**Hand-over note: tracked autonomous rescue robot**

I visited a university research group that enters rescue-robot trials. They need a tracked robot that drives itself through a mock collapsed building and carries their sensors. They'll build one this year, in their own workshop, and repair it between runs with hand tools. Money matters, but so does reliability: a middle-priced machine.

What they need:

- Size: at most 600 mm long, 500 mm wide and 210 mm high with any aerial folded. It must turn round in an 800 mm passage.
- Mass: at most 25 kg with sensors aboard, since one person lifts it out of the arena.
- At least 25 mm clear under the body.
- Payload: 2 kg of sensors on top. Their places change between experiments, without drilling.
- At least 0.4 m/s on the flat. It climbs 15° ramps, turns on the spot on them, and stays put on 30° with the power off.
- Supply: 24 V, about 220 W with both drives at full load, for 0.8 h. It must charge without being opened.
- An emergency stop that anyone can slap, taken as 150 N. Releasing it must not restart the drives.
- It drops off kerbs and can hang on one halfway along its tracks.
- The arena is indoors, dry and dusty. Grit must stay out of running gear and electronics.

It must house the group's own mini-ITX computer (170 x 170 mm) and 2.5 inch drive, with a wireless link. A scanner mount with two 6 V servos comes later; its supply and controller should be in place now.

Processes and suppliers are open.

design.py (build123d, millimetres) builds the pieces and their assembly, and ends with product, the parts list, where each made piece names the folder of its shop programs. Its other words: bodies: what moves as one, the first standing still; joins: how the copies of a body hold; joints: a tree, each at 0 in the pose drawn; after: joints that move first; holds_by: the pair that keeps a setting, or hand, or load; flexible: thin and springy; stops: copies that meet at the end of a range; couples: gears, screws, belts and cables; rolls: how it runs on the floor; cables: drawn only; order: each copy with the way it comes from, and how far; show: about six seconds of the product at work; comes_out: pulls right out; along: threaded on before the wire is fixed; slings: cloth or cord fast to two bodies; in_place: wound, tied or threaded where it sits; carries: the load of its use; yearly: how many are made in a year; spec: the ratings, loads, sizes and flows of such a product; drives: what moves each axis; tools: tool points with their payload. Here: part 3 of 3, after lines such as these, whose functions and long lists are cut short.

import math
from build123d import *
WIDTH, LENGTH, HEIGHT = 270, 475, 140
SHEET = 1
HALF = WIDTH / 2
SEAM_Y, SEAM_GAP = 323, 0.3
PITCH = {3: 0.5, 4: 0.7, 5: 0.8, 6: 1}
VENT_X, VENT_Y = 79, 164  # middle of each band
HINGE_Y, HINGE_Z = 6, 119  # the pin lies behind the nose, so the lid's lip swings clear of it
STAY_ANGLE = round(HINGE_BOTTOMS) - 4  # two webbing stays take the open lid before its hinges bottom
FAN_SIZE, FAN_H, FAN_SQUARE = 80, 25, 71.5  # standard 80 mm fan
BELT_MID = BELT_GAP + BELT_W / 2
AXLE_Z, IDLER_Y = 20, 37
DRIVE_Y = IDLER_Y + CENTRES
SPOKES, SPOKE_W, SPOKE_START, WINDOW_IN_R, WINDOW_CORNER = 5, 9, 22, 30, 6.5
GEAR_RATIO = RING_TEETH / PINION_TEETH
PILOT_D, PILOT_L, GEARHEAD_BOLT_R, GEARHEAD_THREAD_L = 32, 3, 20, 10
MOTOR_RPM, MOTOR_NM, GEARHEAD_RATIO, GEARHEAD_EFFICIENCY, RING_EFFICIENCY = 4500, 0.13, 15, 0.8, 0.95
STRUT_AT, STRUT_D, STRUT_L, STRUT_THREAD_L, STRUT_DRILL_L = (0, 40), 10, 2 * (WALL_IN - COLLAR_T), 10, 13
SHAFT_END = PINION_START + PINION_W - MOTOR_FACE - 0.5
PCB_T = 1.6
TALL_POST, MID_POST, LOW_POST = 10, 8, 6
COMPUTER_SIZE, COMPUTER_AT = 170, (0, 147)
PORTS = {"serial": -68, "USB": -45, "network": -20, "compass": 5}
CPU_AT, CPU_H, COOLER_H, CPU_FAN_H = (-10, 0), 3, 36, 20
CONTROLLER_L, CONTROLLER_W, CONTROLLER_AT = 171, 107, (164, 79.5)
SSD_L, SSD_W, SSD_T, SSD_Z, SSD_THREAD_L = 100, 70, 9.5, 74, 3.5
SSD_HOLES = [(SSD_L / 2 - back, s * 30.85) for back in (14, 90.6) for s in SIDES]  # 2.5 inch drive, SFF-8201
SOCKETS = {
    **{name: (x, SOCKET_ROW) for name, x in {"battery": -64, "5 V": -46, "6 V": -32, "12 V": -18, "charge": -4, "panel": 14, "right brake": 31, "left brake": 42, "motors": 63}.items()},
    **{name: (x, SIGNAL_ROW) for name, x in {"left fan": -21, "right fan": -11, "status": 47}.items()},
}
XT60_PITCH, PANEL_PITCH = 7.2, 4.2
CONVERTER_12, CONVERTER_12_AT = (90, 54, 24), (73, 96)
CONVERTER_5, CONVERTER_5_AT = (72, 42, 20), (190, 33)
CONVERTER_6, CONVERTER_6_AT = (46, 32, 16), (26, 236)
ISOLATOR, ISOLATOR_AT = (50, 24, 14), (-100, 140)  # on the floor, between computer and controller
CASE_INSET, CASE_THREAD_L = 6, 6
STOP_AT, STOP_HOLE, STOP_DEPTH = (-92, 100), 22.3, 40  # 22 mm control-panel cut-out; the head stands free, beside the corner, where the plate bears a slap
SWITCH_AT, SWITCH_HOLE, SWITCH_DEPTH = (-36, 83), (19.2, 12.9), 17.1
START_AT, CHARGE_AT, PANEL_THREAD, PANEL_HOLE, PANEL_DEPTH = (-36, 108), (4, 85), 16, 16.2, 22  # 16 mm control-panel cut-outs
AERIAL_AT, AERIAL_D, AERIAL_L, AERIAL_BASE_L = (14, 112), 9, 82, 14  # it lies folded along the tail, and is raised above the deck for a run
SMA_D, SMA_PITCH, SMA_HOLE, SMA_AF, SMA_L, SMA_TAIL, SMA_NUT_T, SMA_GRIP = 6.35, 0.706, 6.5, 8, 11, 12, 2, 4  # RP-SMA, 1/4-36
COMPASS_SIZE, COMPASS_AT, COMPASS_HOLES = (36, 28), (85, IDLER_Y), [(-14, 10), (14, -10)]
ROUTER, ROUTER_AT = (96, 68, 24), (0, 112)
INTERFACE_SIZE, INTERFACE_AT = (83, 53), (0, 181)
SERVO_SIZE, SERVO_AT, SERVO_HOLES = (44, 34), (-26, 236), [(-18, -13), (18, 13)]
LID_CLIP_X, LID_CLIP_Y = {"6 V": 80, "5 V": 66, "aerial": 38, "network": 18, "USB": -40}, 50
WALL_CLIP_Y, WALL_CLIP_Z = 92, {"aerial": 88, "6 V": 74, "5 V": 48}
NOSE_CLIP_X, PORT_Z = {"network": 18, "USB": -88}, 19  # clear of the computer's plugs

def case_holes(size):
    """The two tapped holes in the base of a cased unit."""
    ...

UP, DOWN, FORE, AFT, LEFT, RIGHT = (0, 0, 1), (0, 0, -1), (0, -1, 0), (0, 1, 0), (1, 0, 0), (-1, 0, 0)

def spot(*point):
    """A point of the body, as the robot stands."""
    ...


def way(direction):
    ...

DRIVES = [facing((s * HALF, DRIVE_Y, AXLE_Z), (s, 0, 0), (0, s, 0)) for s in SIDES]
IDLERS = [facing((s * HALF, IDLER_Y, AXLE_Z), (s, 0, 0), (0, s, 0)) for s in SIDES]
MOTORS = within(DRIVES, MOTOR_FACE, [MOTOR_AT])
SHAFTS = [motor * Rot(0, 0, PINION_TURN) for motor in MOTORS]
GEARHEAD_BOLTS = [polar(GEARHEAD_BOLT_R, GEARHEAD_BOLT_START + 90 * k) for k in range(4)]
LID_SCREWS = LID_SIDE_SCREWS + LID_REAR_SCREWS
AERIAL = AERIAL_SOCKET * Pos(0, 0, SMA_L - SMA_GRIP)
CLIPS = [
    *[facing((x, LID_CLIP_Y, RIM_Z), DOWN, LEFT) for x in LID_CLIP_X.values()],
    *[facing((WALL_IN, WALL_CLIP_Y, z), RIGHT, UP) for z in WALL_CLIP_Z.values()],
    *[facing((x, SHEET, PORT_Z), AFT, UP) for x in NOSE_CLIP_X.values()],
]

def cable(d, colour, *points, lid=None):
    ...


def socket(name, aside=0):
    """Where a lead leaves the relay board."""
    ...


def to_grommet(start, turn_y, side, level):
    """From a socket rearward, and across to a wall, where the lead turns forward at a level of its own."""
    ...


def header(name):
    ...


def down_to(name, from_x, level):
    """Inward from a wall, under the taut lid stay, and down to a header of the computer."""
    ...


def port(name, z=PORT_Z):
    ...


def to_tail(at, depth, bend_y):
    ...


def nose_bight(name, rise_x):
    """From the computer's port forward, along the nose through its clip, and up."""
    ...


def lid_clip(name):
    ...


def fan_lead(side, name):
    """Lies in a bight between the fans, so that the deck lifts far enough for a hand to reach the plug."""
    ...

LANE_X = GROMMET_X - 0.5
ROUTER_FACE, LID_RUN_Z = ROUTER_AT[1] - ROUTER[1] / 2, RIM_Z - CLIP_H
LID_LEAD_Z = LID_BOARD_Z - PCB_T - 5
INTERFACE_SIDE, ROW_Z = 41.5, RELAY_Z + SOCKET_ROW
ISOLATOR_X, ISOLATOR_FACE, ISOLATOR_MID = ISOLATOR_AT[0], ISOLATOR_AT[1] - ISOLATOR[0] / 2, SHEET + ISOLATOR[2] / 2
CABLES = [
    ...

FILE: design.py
    cable(3, "grey", lid=[(-INTERFACE_SIDE, INTERFACE_AT[1] + 4, LID_LEAD_Z), (-68, INTERFACE_AT[1] + 4, LID_LEAD_Z), (-68, SERVO_AT[1] - 3, LID_LEAD_Z), (SERVO_AT[0] - SERVO_SIZE[0] / 2, SERVO_AT[1] - 3, LID_LEAD_Z)]),
    cable(4, "blue", *nose_bight("network", 60), lid=[lid_clip("network"), (LID_CLIP_X["network"], ROUTER_FACE, LID_RUN_Z)]),
    cable(4, "grey", *nose_bight("USB", -108),
          lid=[lid_clip("USB"), (LID_CLIP_X["USB"], 60, LID_RUN_Z), (-68, 80, LID_RUN_Z), (-68, INTERFACE_AT[1] - 4, LID_LEAD_Z), (-INTERFACE_SIDE, INTERFACE_AT[1] - 4, LID_LEAD_Z)]),
    cable(3, "grey", port("compass", 14), (port("compass")[0], COMPASS_AT[1] - 5, 14), (COMPASS_AT[0] - COMPASS_SIZE[0] / 2, COMPASS_AT[1] - 5, 14)),
    cable(4, "grey", port("serial", 30), (PORTS["serial"], 22, 30), (ISOLATOR_X, 22, 30), (ISOLATOR_X, 60, 30), (ISOLATOR_X, 90, ISOLATOR_MID), (ISOLATOR_X, ISOLATOR_FACE, ISOLATOR_MID)),
    cable(4, "grey", (ISOLATOR_X, ISOLATOR_FACE + 10, SHEET + ISOLATOR[2]), (ISOLATOR_X, ISOLATOR_FACE + 10, 35), (PORTS["serial"], CONTROLLER_AT[0] - 66, 54),
          (PORTS["serial"], CONTROLLER_AT[0] - 66, CONTROLLER_AT[1]), (TALL_POST - HALF + PCB_T + 13, CONTROLLER_AT[0] - 66, CONTROLLER_AT[1])),
    cable(2, "red", (SSD_L / 2, SEAM_Y - 7, 70), (LANE_X, SEAM_Y - 7, 70), (LANE_X, 245, 70), (108, 225, 70), *down_to("drive", 108, 70)),
    cable(2, "black", (COMPUTER_AT[0] + CPU_AT[0] + FAN_SIZE / 2, header("fan")[1], 58), *down_to("fan", 0, 58)[1:]),
    cable(3, "white", *to_grommet(socket("status"), 348, -1, 113), (-LANE_X, 270, 113), (-LANE_X, 240, 125), (-112, 215, 125), (-112, 165, 125), *down_to("status", -112, 105)),
    fan_lead(1, "left fan"),
    fan_lead(-1, "right fan"),
    cable(4, "red", socket("charge"), (CHARGE_AT[0], 395, ROW_Z), *to_tail(CHARGE_AT, PANEL_DEPTH, 430)),
    # The three controls share one six-pole plug
    cable(3.5, "black", socket("panel", PANEL_PITCH), (PANEL_PITCH - SOCKETS["panel"][0], 395, ROW_Z), *to_tail(SWITCH_AT, SWITCH_DEPTH, 440)),
    cable(3.5, "yellow", socket("panel"), (-SOCKETS["panel"][0], 385, ROW_Z), *to_tail(STOP_AT, STOP_DEPTH, 416)),
    cable(3.5, "green", socket("panel", -PANEL_PITCH), (-PANEL_PITCH - SOCKETS["panel"][0], 358, ROW_Z), (-24, 380, START_AT[1]), (-24, 425, START_AT[1]), *to_tail(START_AT, PANEL_DEPTH, 444)),
]


# ---------------------------------------------------------------- product
def named(piece, first, last=None):
    return [f"{piece}-{k}" for k in range(first, (last or first) + 1)]


def share(piece, k, count):
    """The k-th run of so many copies."""
    return named(piece, (k - 1) * count + 1, k * count)


def put(pieces, direction=None, travel=20):
    step = {"put": [pieces] if isinstance(pieces, str) else pieces}
    return {**step, "from": way(direction), "travel": travel} if direction else step


def lowered(pieces, *moves):
    """Comes down into the open body, and then slides to its place; the moves are direction and travel, from that place outward."""
    return {**put(pieces), "path": [[travel * v for v in way(direction)] for direction, travel in (*moves, (UP, 160))]}


def group(name, *steps):
    return {"group": name, "steps": list(steps)}


def made(name, material, finish):
    return {name: {"folder": name.lower().replace(" ", "_"), "material": material, "finish": finish}}


def bought(what, finish, grams, material=None, threads=None):
    extra = {key: value for key, value in (("material", material), ("threads", threads)) if value}
    return {"bought": what, "finish": finish, "grams": grams, **extra}


def tapped(d, points, start, end):
    return [{"male": False, "d": d, "pitch": PITCH[d], "from": [x, y, start], "to": [x, y, end]} for x, y in points]


def case_threads(size):
    return tapped(3, case_holes(size), 0, CASE_THREAD_L)


def panel_thread(d, pitch, length, male=False):
    return [{"male": male, "d": d, "pitch": pitch, "from": [0, 0, 0], "to": [0, 0, length]}]


def pressed(pieces, into):
    return [[piece, into, "press"] for piece in pieces]


def outward(k):
    return LEFT if k % 2 else RIGHT


def inward(k):
    return RIGHT if k % 2 else LEFT


def wheel_steps(pulley, k):
    """Both bearings go in from the wall's side, pressed on their outer rings, with the sleeve and the spacer between them."""
    bearing = lambda n: [f"Bearing outer ring-{n}", f"Bearing inner ring-{n}"]
    stack = [bearing(2 * k), f"Bearing sleeve-{k}", f"Bearing spacer-{k}", bearing(2 * k - 1), f"Circlip-{k}"]
    return [put(pulley), *[put(pieces, inward(k), 60) for pieces in stack]]


def motor_steps(k):
    unit = [f"Gearhead-{k}", f"Motor-{k}", f"Motor brake-{k}", f"Motor shaft-{k}"]
    return [
        group(f"motor {k}", put(f"Motor collar-{k}"), put(unit, inward(k), 50), put(share("Gearhead screw", k, 4), outward(k), 30)),
        lowered(f"@motor {k}", (inward(k), 40)),
        put(share("Collar wall screw", k, 2), outward(k)),
        put(share("Collar floor screw", k, 2), DOWN),
    ]


def block_steps(k):
    return [lowered(f"Idler block-{k}", (UP, 5), (inward(k), 20)), put(share("Block wall screw", k, 2), outward(k)), put(share("Block floor screw", k, 2), DOWN)]


def strut_steps(k, y):
    tipped = {"at": spot(-STRUT_L / 2, y, AXLE_Z + STRUT_AT[1] + STRUT_D / 2), "axis": way(FORE), "angle": 25}
    return [{**lowered(f"Strut-{k}", (LEFT, 10)), "turn": tipped}, put(f"Strut screw-{2 * k - 1}", LEFT, 30), put(f"Strut screw-{2 * k}", RIGHT, 30)]


def track_steps(k):
    """The belt's rib can't pass over the pulleys' tips, so both wheels are laid in the belt and go on with it, the idler's stub slackened.

    The jack screw then tensions the belt, and holds it while the tension screws are drawn tight."""
    out, idler = outward(k), k + 2
    return [
        put(f"Stub shaft-{k}", out), put(f"Shaft felt-{k}", out, 40),
        group(f"shield {k}", put(f"Gear shield-{k}"), put(f"Rim felt-{k}", out)), put(f"@shield {k}", out, 60), put(share("Stub screw", k, 3), out, 70),
        put(f"Pinion collar-{k}", out, 40),
        {"put": [f"Key-{k}"], "from": [round(v, 6) for v in Plane(SHAFTS[k - 1]).x_dir], "travel": 5},
        put(f"Pinion-{k}", out, 50), put(f"Pinion washer-{k}", out, 50), put(f"Pinion screw-{k}", out, 50),
        put(f"Stub shaft-{idler}", out), lowered(share("Tension washer", k, 3), (inward(k), 20), (AFT, 30)), lowered(share("Tension screw", k, 3), (inward(k), 26), (AFT, 45)),
        group(f"drive wheel {k}", *wheel_steps(f"Drive pulley-{k}", k), put(f"Ring gear-{k}", inward(k)), put(share("Ring screw", k, SPOKES), inward(k))),
        group(f"idler wheel {k}", *wheel_steps(f"Idler pulley-{k}", idler)),
        group(f"track {k}", put(f"@drive wheel {k}"), put(f"@idler wheel {k}", out, 90), {"put": [f"Belt-{k}"], "in_place": "wound"}),
        put(f"@track {k}", out, 70),
        put([f"End cap-{k}", f"Idler cap-{k}"], out, 40), put([f"End cap screw-{k}", f"Idler cap screw-{k}"], out, 50),
        lowered(f"Jack screw-{k}", (AFT, 22), (inward(k), 30)),
    ]


def wheel_body(pulley, k):
    return [pulley, *share("Bearing outer ring", k, 2), f"Bearing sleeve-{k}", f"Circlip-{k}"]


HANDS = {1: "left", 2: "right"}
STAINLESS, BRUSHED, ALUMINIUM, DARK = "stainless steel 304", "stainless steel", "aluminium 6061-T6", "blackened steel"
GEAR_MOTOR = "DC gear motor 24 V 60 W, 52 mm planetary gearbox 15:1, 500-line encoder, spring-applied brake 0.4 N m 24 V 6 W"
CLINCH_GRADE = {"material": "hardened stainless steel 420", "finish": BRUSHED}  # harder than the 304 sheet that they are pressed into
HINGE = "cranked concealed hinge 30 mm, stainless, its holes drilled out to 4.2 mm"
COMPUTER_NAME, CONTROLLER_NAME = "mini-ITX computer 12 V 45 W with cooler and fan", "two-channel motor controller 24 V 2 x 60 A with encoder inputs"
STOP_NAME = "emergency stop button 22 mm, latching, twist to release, normally closed, 24 V 6 A"
AERIAL_NAME, PIGTAIL_NAME = "dipole aerial 2.4 and 5 GHz, RP-SMA, with friction swivel", "RP-SMA bulkhead socket on RG316 coax"
RATED_NM = round(MOTOR_NM * GEARHEAD_RATIO * GEARHEAD_EFFICIENCY * GEAR_RATIO * RING_EFFICIENCY, 1)
PULLEY_SPEED = 6 * MOTOR_RPM / GEARHEAD_RATIO / GEAR_RATIO
UNSCREW, PAYLOAD_KG, KNOCK_N = 8 * 360, 2, 180  # a knock: four times a pulley's share of the weight
KERB_N = 1100  # a belt's pull on its axles, with the robot on a kerb at mid-span
LID_SCREW_JOINTS = {f"lid screw {k}": point for k, point in enumerate(LID_SCREWS, 1)}

product = {
    "name": "Tracked autonomous rescue robot",
    "yearly": 1,
    "pieces": {
        **made("Tray", STAINLESS, BRUSHED),
        **made("Nose plate", STAINLESS, BRUSHED),
        **made("Rear plate", STAINLESS, BRUSHED),
        **made("Bulkhead", STAINLESS, BRUSHED),

        **made("Deck", STAINLESS, BRUSHED),
        **made("Lid", STAINLESS, BRUSHED),
        **made("Carrier", STAINLESS, BRUSHED),
        **made("Battery tray", STAINLESS, BRUSHED),
        **made("Battery pad", "foam", "black rubber"),
        **made("Lid filter", "foam", "black rubber"),
        **made("Badge", "ABS", "black plastic"),
        **made("Gear shield", STAINLESS, BRUSHED),
        **made("Rim felt", "felt", "grey fabric"),
        **made("Shaft felt", "felt", "grey fabric"),
        **made("Drive plate", STAINLESS, BRUSHED),
        **made("Idler block", ALUMINIUM, "aluminium"),
        **made("Strut", ALUMINIUM, "aluminium"),
        **made("Motor collar", ALUMINIUM, "aluminium"),
        **made("Drive pulley", ALUMINIUM, "aluminium"),
        **made("Idler pulley", ALUMINIUM, "aluminium"),
        **made("Bearing spacer", ALUMINIUM, "aluminium"),
        **made("Bearing sleeve", ALUMINIUM, "aluminium"),
        **made("End cap", ALUMINIUM, "aluminium"),
        **made("Idler cap", ALUMINIUM, "aluminium"),
        **made("Stub shaft", "stainless steel 303", BRUSHED),
        **made("Pinion collar", "stainless steel 303", BRUSHED),
        **made("Pinion", "alloy steel 42CrMo4", DARK),
        **made("Ring gear", "alloy steel 42CrMo4", DARK),
        **made("Relay board", "FR4", "green plastic"),
        "Belt": bought("endless timing belt 75 T10/1080, steel cords, guide rib, treaded rubber back", "black rubber", 720, "rubber"),
        "Gearhead": bought(GEAR_MOTOR, "steel", 560, threads=tapped(5, GEARHEAD_BOLTS, 0, -GEARHEAD_THREAD_L)),
        "Motor": bought(GEAR_MOTOR, "black paint", 700),
        "Motor brake": bought(GEAR_MOTOR, "aluminium", 180),
        "Motor shaft": bought(GEAR_MOTOR, "steel", 45, threads=tapped(4, [(0, 0)], SHAFT_END, SHAFT_END - 10)),
        "Key": bought("parallel key DIN 6885 A 3x3x10", "steel", 0.6),
        "Bearing inner ring": {"bought": "BEARING 6001"},
        "Bearing outer ring": {"bought": "BEARING 6001"},
        "Circlip": {**bought("internal circlip DIN 472 28x1.2", DARK, 2, "spring steel"), "flexible": True},
        "Hinge leaf": bought(HINGE, BRUSHED, 9, STAINLESS),
        "Hinge crank": bought(HINGE, BRUSHED, 12, STAINLESS),
        "Fan": bought("fan 80 x 25, 24 V 2 W", "black plastic", 85),
        "Fan filter": bought("fan filter 80 mm, fine mesh in a plastic frame 1 mm thick", "black plastic", 4),
        "Port plug": bought("blanking plug for a 15 mm hole in 1 mm sheet", "black plastic", 1, "nylon"),
        "Battery": bought("NiMH battery pack 12 V 8 Ah with 25 A fuse, thermal cut-out and XT60 socket", "#a82420 plastic", 1250),
        "Strap": {**bought("hook-and-loop strap 25 mm", "black fabric", 12, "fabric"), "flexible": True},
        "Lid stay": bought("polyester webbing 10 mm, cut and punched hot", "black fabric", 4, "fabric"),
        "Cable clip": bought("self-adhesive stand-off cable clip, 3 to 4 mm", "white plastic", 0.6, "nylon"),
        "Grommet": bought("oval open grommet 12 x 44, for 1 mm sheet", "black rubber", 3, "rubber"),
        "Computer": bought(COMPUTER_NAME, "green plastic", 380),
        "Computer cooler": bought(COMPUTER_NAME, "aluminium", 220),
        "Computer fan": bought(COMPUTER_NAME, "black plastic", 60),
        "Solid-state drive": bought("solid-state drive 2.5 inch, 5 V 2 W", "dark grey paint", 80, threads=tapped(3, SSD_HOLES, 0, SSD_THREAD_L)),
        "Motor controller": bought(CONTROLLER_NAME, "green plastic", 150),
        "Controller heat sink": bought(CONTROLLER_NAME, "black paint", 120),
        "Serial isolator": bought("RS-232 isolator 2.5 kV, port-powered, with plug-in terminals", "black plastic", 20, threads=case_threads(ISOLATOR)),
        "Converter 12 V": bought("DC-DC converter 24 V to 12 V 8 A", "aluminium", 220, threads=case_threads(CONVERTER_12)),
        "Converter 5 V": bought("DC-DC converter 24 V to 5 V 5 A", "aluminium", 100, threads=case_threads(CONVERTER_5)),
        "Converter 6 V": bought("DC-DC converter 24 V to 6 V 3 A", "aluminium", 40, threads=case_threads(CONVERTER_6)),
        "Router": bought("wireless router 5 V 5 W", "#24408e plastic", 130, threads=case_threads(ROUTER)),
        "Interface board": bought("USB interface board with hub, 5 V 1 W", "green plastic", 45),
        "Servo controller": bought("USB servo controller 6 V", "green plastic", 15),
        "Compass": bought("USB compass and three-axis tilt sensor, 5 V", "green plastic", 8),
        "Stop button": bought(STOP_NAME, "red plastic", 45, threads=panel_thread(22, 1.5, -12, male=True)),
        "Stop button nut": bought(STOP_NAME, "black plastic", 3, threads=panel_thread(22, 1.5, 5)),
        "Start button": bought("push button 16 mm, momentary, normally open, 24 V 3 A", "green plastic", 10, threads=panel_thread(PANEL_THREAD, 1, -12, male=True)),
        "Charge socket": bought("panel socket GX16, two shrouded poles, keyed, 24 V 5 A", "chrome", 12, threads=panel_thread(PANEL_THREAD, 1, -12, male=True)),
        "Panel nut": bought("panel nut M16 x 1", "chrome", 3, threads=panel_thread(PANEL_THREAD, 1, 3)),
        "Aerial socket": bought(PIGTAIL_NAME, "brass", 4, threads=panel_thread(SMA_D, SMA_PITCH, SMA_L, male=True)),
        "Aerial nut": bought(PIGTAIL_NAME, "brass", 0.5, threads=panel_thread(SMA_D, SMA_PITCH, SMA_NUT_T)),
        "Aerial base": bought(AERIAL_NAME, "black plastic", 3, threads=panel_thread(SMA_D, SMA_PITCH, SMA_GRIP)),
        "Aerial whip": bought(AERIAL_NAME, "black plastic", 7),
        "Main switch": {"bought": "SWITCH rocker"},
        # These three hold the body together, and go in with medium threadlocker
        "Body screw": {"bought": "ISO7380 M3x4", "finish": BRUSHED},
        "Rear screw": {"bought": "ISO7380 M3x6", "finish": BRUSHED},
        "Hinge screw": {"bought": "ISO7380 M3x6", "finish": DARK},
        "Clinch nut M5": {"bought": "CLINCH M5", **CLINCH_GRADE},
        "Clinch nut M4": {"bought": "CLINCH M4", **CLINCH_GRADE},
        "Clinch nut M3": {"bought": "CLINCH M3", **CLINCH_GRADE},
        "Standoff 6": {"bought": "STANDOFF M3x6", **CLINCH_GRADE},
        "Standoff 8": {"bought": "STANDOFF M3x8", **CLINCH_GRADE},
        "Standoff 10": {"bought": "STANDOFF M3x10", **CLINCH_GRADE},
        "Lid screw": {"bought": "ISO7380 M5x6", "finish": DARK},
        "Stay top screw": {"bought": "ISO7380 M3x8", "finish": BRUSHED},
        "Stay foot screw": {"bought": "ISO7380 M3x8"},
        "Stay bush": bought("shoulder washer M3, 5 x 1, stainless", BRUSHED, 0.2, STAINLESS),
        "Stay nut": {"bought": "ISO10511 M3"},
        "Drive screw": {"bought": "ISO7380 M3x4"},
        "Deck screw": {"bought": "ISO7380 M4x6"},
        "Fan screw": {"bought": "ISO7380 M4x35", "finish": DARK},
        "Fan nut": {"bought": "ISO10511 M4"},
        "Carrier screw": {"bought": "ISO7380 M3x6", "finish": BRUSHED},
        "Board screw": {"bought": "ISO7380 M3x6"},
        "Case screw": {"bought": "ISO7380 M3x6"},
        # The screws from here on hold the drives and axles, and go in with medium threadlocker, which is no join
        "Strut screw": {"bought": "ISO7380 M5x20"},
        "Jack screw": {"bought": "ISO4762 M5x25"},
        "Block wall screw": {"bought": "ISO7380 M5x12"},
        "Block floor screw": {"bought": "ISO7380 M4x8"},
        "Tension screw": {"bought": "ISO4017 M5x20"},
        "Tension washer": {"bought": "ISO7089 M5"},
        "Gearhead screw": {"bought": "ISO4762 M5x14"},
        "Collar wall screw": {"bought": "ISO7380 M5x10"},
        "Collar floor screw": {"bought": "ISO7380 M4x8"},
        "Stub screw": {"bought": "ISO4762 M5x16"},
        "Ring screw": {"bought": "ISO7380 M3x16"},
        "Pinion screw": {"bought": "ISO7380 M4x10"},
        "Pinion washer": bought("large washer ISO 7093 M4", "zinc steel", 1),
        "End cap screw": {"bought": "ISO10642 M6x16", "finish": DARK},
        "Idler cap screw": {"bought": "ISO10642 M6x35", "finish": BRUSHED},
    },
    "bodies": {
        "chassis": ["Tray-1"],
        **{f"{hand} drive": [*wheel_body(f"Drive pulley-{k}", k), f"Ring gear-{k}", *share("Ring screw", k, SPOKES)] for k, hand in HANDS.items()},
        **{f"{hand} idler": wheel_body(f"Idler pulley-{k}", k + 2) for k, hand in HANDS.items()},
        **{f"{hand} pinion": [f"{piece}-{k}" for piece in ("Motor shaft", "Pinion collar", "Key", "Pinion", "Pinion washer", "Pinion screw")] for k, hand in HANDS.items()},
        "lid": [
            "Lid-1", "Carrier-1", "Router-1", "Converter 6 V-1", "Interface board-1", "Servo controller-1", *named("Hinge crank", 1, 3), *named("Hinge screw", 7, 12),
            "Lid filter-1", *named("Clinch nut M3", 38, 43),
            *named("Carrier screw", 1, 4), *named("Standoff 10", 5, 8), *named("Standoff 6", 1, 6), *named("Board screw", 17, 22), *named("Case screw", 5, 8),
            *named("Cable clip", 1, 5), *named("Stay top screw", 1, 2), *named("Stay bush", 1, 2), *named("Stay nut", 1, 2),
        ],
        "aerial": ["Aerial whip-1"],
        **{name: [f"Lid screw-{k}"] for k, name in enumerate(LID_SCREW_JOINTS, 1)},
    },
    "joins": [
        *pressed(named("Clinch nut M5", 1, 2) + named("Standoff 8", 1, 6) + named("Standoff 10", 1, 4), "Tray-1"),
        *pressed(named("Clinch nut M5", 3, 4) + named("Clinch nut M3", 1, 2) + named("Standoff 8", 7, 12), "Bulkhead-1"),
        *pressed(named("Clinch nut M3", 7, 10) + named("Clinch nut M3", 15, 18), "Bulkhead-1"),
        *pressed(named("Clinch nut M3", 3, 6), "Battery tray-1"),
        *pressed(named("Clinch nut M3", 11, 14) + named("Clinch nut M3", 19, 22), "Nose plate-1"),
        *pressed(named("Clinch nut M3", 23, 31), "Rear plate-1"),
        *[join for k in (1, 2, 3)
          for join in pressed(named("Clinch nut M3", 30 + 2 * k, 31 + 2 * k), f"Hinge leaf-{k}") + pressed(named("Clinch nut M3", 36 + 2 * k, 37 + 2 * k), f"Hinge crank-{k}")],
        *pressed(named("Clinch nut M4", 1, 3), "Rear plate-1"),
        *pressed(named("Clinch nut M4", 4, 6), "Deck-1"),
        *pressed(named("Standoff 10", 5, 8) + named("Standoff 6", 1, 6), "Carrier-1"),
        *[join for k, pulley in enumerate(named("Drive pulley", 1, 2) + named("Idler pulley", 1, 2), 1)
          for join in [*pressed(share("Bearing outer ring", k, 2), pulley), [f"Circlip-{k}", pulley, "snap"]]],
        *[[grommet, "Bulkhead-1", "snap"] for grommet in named("Grommet", 1, 2)],
        *[[plug, "Deck-1", "snap"] for plug in named("Port plug", 1, 3)],
        *[[strap, "Battery tray-1", "tie"] for strap in named("Strap", 1, 2)],
        ["Main switch-1", "Rear plate-1", "snap"],
        *[[clip, panel, "glue"] for clip, panel in zip(named("Cable clip", 1, len(CLIPS)), ["Lid-1"] * len(LID_CLIP_X) + ["Tray-1"] * len(WALL_CLIP_Z) + ["Nose plate-1"] * len(NOSE_CLIP_X))],
        *[[f"Rim felt-{k}", f"Gear shield-{k}", "glue"] for k in HANDS],
        ["Badge-1", "Nose plate-1", "glue"],
        ["Battery pad-1", "Battery tray-1", "glue"],
        ["Lid filter-1", "Lid-1", "glue"],  # tape that peels off
    ],
    # Each idler's stub also slides in its slots, pushed by its jack screw, to tension the belt; it is drawn clamped in the middle
    "joints": [
        *[{"name": f"{hand} {wheel}", "type": "hinge", "on": "chassis", "moves": f"{hand} {wheel}", "at": [round(v, 3) for v in (frames[k - 1] * Pos(0, 0, z)).position], "axis": list(LEFT)}
          for wheel, frames, z in (("drive", DRIVES, BELT_MID), ("idler", IDLERS, BELT_MID), ("pinion", MOTORS, 0)) for k, hand in HANDS.items()],
        *[{"name": name, "type": "screw", "on": "chassis", "moves": name, "at": spot(*point, HEIGHT), "axis": way(UP), "pitch": PITCH[5], "range": [0, UNSCREW], "comes_out": True}
          for name, point in LID_SCREW_JOINTS.items()],
        {"name": "lid", "type": "hinge", "on": "chassis", "moves": "lid", "at": spot(0, HINGE_Y, HINGE_Z), "axis": list(LEFT), "range": [0, STAY_ANGLE],
         "after": {name: UNSCREW for name in LID_SCREW_JOINTS}, "holds_by": "hand"},
        {"name": "aerial", "type": "hinge", "on": "chassis", "moves": "aerial", "at": [round(v, 3) for v in (AERIAL * Pos(0, 0, AERIAL_BASE_L)).position], "axis": way(FORE),
         "holds_by": ["Aerial base-1", "Aerial whip-1"]},
    ],
    "stops": [{"joint": "lid", "at": 0, "between": ["Lid-1", "Tray-1"]}],  # open, the lid leans past upright on its stays
    "slings": [[stay, "chassis", "lid"] for stay in named("Lid stay", 1, 2)],
    "couples": [
        *[{"follows": f"{hand} pinion", "drive": f"{hand} drive", "ratio": GEAR_RATIO, "between": [f"Pinion-{k}", f"Ring gear-{k}"]} for k, hand in HANDS.items()],
        *[{"follows": f"{hand} idler", "drive": f"{hand} drive", "between": [f"Idler pulley-{k}", f"Drive pulley-{k}"], "belt": f"Belt-{k}"} for k, hand in HANDS.items()],
    ],
    "drives": [{"joint": f"{hand} drive", "by": [f"Gearhead-{k}", f"Motor shaft-{k}"], "rated": RATED_NM, "peak": 2 * RATED_NM, "speed": PULLEY_SPEED, "brake": True} for k, hand in HANDS.items()],
    "rolls": {"along": list(FORE), "wheels": [[f"{hand} {wheel}", f"{wheel.title()} pulley-{k}"] for wheel in ("drive", "idler") for k, hand in HANDS.items()]},
    "tools": [{"on": "Lid-1", "at": spot(0, VENT_Y, HEIGHT), "payload_kg": PAYLOAD_KG}],
    "carries": [{"on": ["Lid-1"], "newtons": 10 * PAYLOAD_KG}],
    "cables": CABLES,
    "order": [
        put("Tray-1"),
        put(named("Clinch nut M5", 1, 2) + named("Standoff 8", 1, 6), DOWN),
        put(named("Standoff 10", 1, 4), RIGHT),
        group("pack tray", put("Battery tray-1"), put(named("Clinch nut M3", 3, 6), UP)),
        put("@pack tray", AFT, 240), put(named("Body screw", 1, 4), DOWN),
        group("bulkhead", put("Bulkhead-1"), put(named("Clinch nut M5", 3, 4), DOWN), put(named("Standoff 8", 7, 12), FORE), put(named("Clinch nut M3", 1, 2) + named("Grommet", 1, 2), AFT),
              put(named("Clinch nut M3", 7, 10), UP), put(named("Clinch nut M3", 15, 16), RIGHT), put(named("Clinch nut M3", 17, 18), LEFT)),
        put("@bulkhead", AFT, 180), put(named("Body screw", 5, 8), DOWN), put(named("Body screw", 13, 14), LEFT), put(named("Body screw", 15, 16), RIGHT),
        group("nose", put("Nose plate-1"), put("Badge-1", FORE),
              put(named("Clinch nut M3", 11, 14), UP), put(named("Clinch nut M3", 19, 20), RIGHT), put(named("Clinch nut M3", 21, 22), LEFT)),
        put("@nose", FORE, 90), put(named("Body screw", 9, 12), DOWN), put(named("Body screw", 17, 18), LEFT), put(named("Body screw", 19, 20), RIGHT),
        group("rear", put("Rear plate-1"), put(named("Clinch nut M4", 1, 3), FORE),
              put(named("Clinch nut M3", 23, 26), UP), put(named("Clinch nut M3", 27, 28), RIGHT), put(named("Clinch nut M3", 29, 31), LEFT)),
        put("@rear", AFT, 60), put(named("Rear screw", 1, 4), DOWN), put(named("Rear screw", 5, 6), LEFT), put(named("Rear screw", 7, 9), RIGHT),
        # Boards, motors, tracks and packs go into the screwed box, and come out the way they went in
        lowered("Relay board-1", (AFT, 3)), put(named("Board screw", 7, 12), AFT),  # with the motors in, a short key reaches the lower screws
        *motor_steps(2), *motor_steps(1), *strut_steps(1, DRIVE_Y),
        *block_steps(1), *block_steps(2), *strut_steps(2, IDLER_Y),
        lowered("Converter 12 V-1", (FORE, 5), (RIGHT, 5)), put(named("Case screw", 1, 2), AFT),
        put(["Stop button-1", "Start button-1", "Charge socket-1", "Main switch-1"], AFT, 50), put(["Stop button nut-1", *named("Panel nut", 1, 2), "Aerial socket-1"], FORE, 45),
        put("Aerial nut-1", AFT), put(["Aerial base-1", "Aerial whip-1"], AFT),
        *track_steps(1), *track_steps(2),
        put("Serial isolator-1", UP, 140), put(named("Case screw", 9, 10), DOWN),
        lowered(["Motor controller-1", "Controller heat sink-1"], (LEFT, 7)), put(named("Board screw", 13, 16), LEFT),
        put("Converter 5 V-1", RIGHT, 30), put(named("Case screw", 3, 4), LEFT),
        group("drive", put("Drive plate-1"), put("Solid-state drive-1", FORE), put(named("Drive screw", 1, 4), AFT)),
        put("@drive", FORE, 30), put(named("Drive screw", 5, 6), FORE),
        put(["Computer-1", "Computer cooler-1", "Computer fan-1"], UP, 140), lowered("Compass-1", (UP, 35), (AFT, 30)), put(named("Board screw", 1, 6), UP, 140),
        put(named("Cable clip", 6, 8), RIGHT), lowered(named("Cable clip", 9, 10), (AFT, 3)),
        put("Battery pad-1", UP, 140), put(named("Battery", 1, 2), UP, 140), {"put": named("Strap", 1, 2), "in_place": "threaded"},
        group("deck", put("Deck-1"), put(named("Clinch nut M4", 4, 6), AFT, 10), put(named("Port plug", 1, 3), UP), put(named("Fan filter", 1, 2), DOWN, 30), put(named("Fan", 1, 2), DOWN, 30), put(named("Fan screw", 1, 8), UP, 40), put(named("Fan nut", 1, 8), DOWN)),
        put("@deck", UP, 50), put(named("Deck screw", 1, 3), AFT), put(named("Deck screw", 4, 6), FORE),
        group(
            "carrier", put("Carrier-1"), put(named("Standoff 10", 5, 8), DOWN), put(named("Standoff 6", 1, 6), UP),
            put(["Router-1", "Converter 6 V-1", "Interface board-1", "Servo controller-1"], DOWN), put(named("Case screw", 5, 8), UP), put(named("Board screw", 17, 22), DOWN),
        ),
        *[group(f"hinge {k}", put([f"Hinge leaf-{k}", f"Hinge crank-{k}"]), put(named("Clinch nut M3", 30 + 2 * k, 31 + 2 * k), AFT, 10), put(named("Clinch nut M3", 36 + 2 * k, 37 + 2 * k), DOWN, 10))
          for k in (1, 2, 3)],
        group(
            "lid", put("Lid-1"), put("Lid filter-1", DOWN), put("@carrier", DOWN), put(named("Carrier screw", 1, 4), UP), put(named("Cable clip", 1, 5), DOWN),
            *[put(f"@hinge {k}", DOWN, 30) for k in (1, 2, 3)], put(named("Hinge screw", 7, 12), UP),
        ),
        *[group(f"stay {k}", put(f"Lid stay-{k}"), put(f"Stay bush-{k}", DOWN, 4), put(f"Stay nut-{k}", DOWN, 3), put(f"Stay bush-{k + 2}", UP), put(f"Stay nut-{k + 2}", UP)) for k in HANDS],
        *[step for k in HANDS for step in (put(f"@stay {k}", UP, 150), put(f"Stay foot screw-{k}", DOWN))],
        put("@lid", UP, 50), put(named("Hinge screw", 1, 6), FORE),
        put(named("Stay top screw", 1, 2), UP), put(named("Lid screw", 1, 4), UP),
    ],
    "show": [
        {"move": {"aerial": 90}, "seconds": 0.5},
        {"move": {"roll": 500}, "seconds": 2},
        {"move": {"roll": 0}, "seconds": 1.5},
        {"move": {name: UNSCREW for name in LID_SCREW_JOINTS}, "seconds": 0.7},
        {"move": {"lid": STAY_ANGLE}, "seconds": 1.8},
    ],
    "spec": {
        "grams": 17000,
        "volts": 24, "watts": 220, "run_hours": 0.8,  # both drives at their rated load
        "loads": [
            *[{"on": pulley, "newtons": KNOCK_N, "way": list(UP)} for pulley in ("Drive pulley-1", "Idler pulley-1")],
            {"on": "Idler pulley-1", "newtons": KERB_N, "way": way(AFT)},
            {"on": "Drive pulley-1", "newtons": KERB_N, "way": way(FORE)},
            {"on": "Stop button-1", "newtons": 150, "way": way(FORE)},
            {"joint": "left drive", "newton_metres": 2 * RATED_NM},
        ],
    },
}
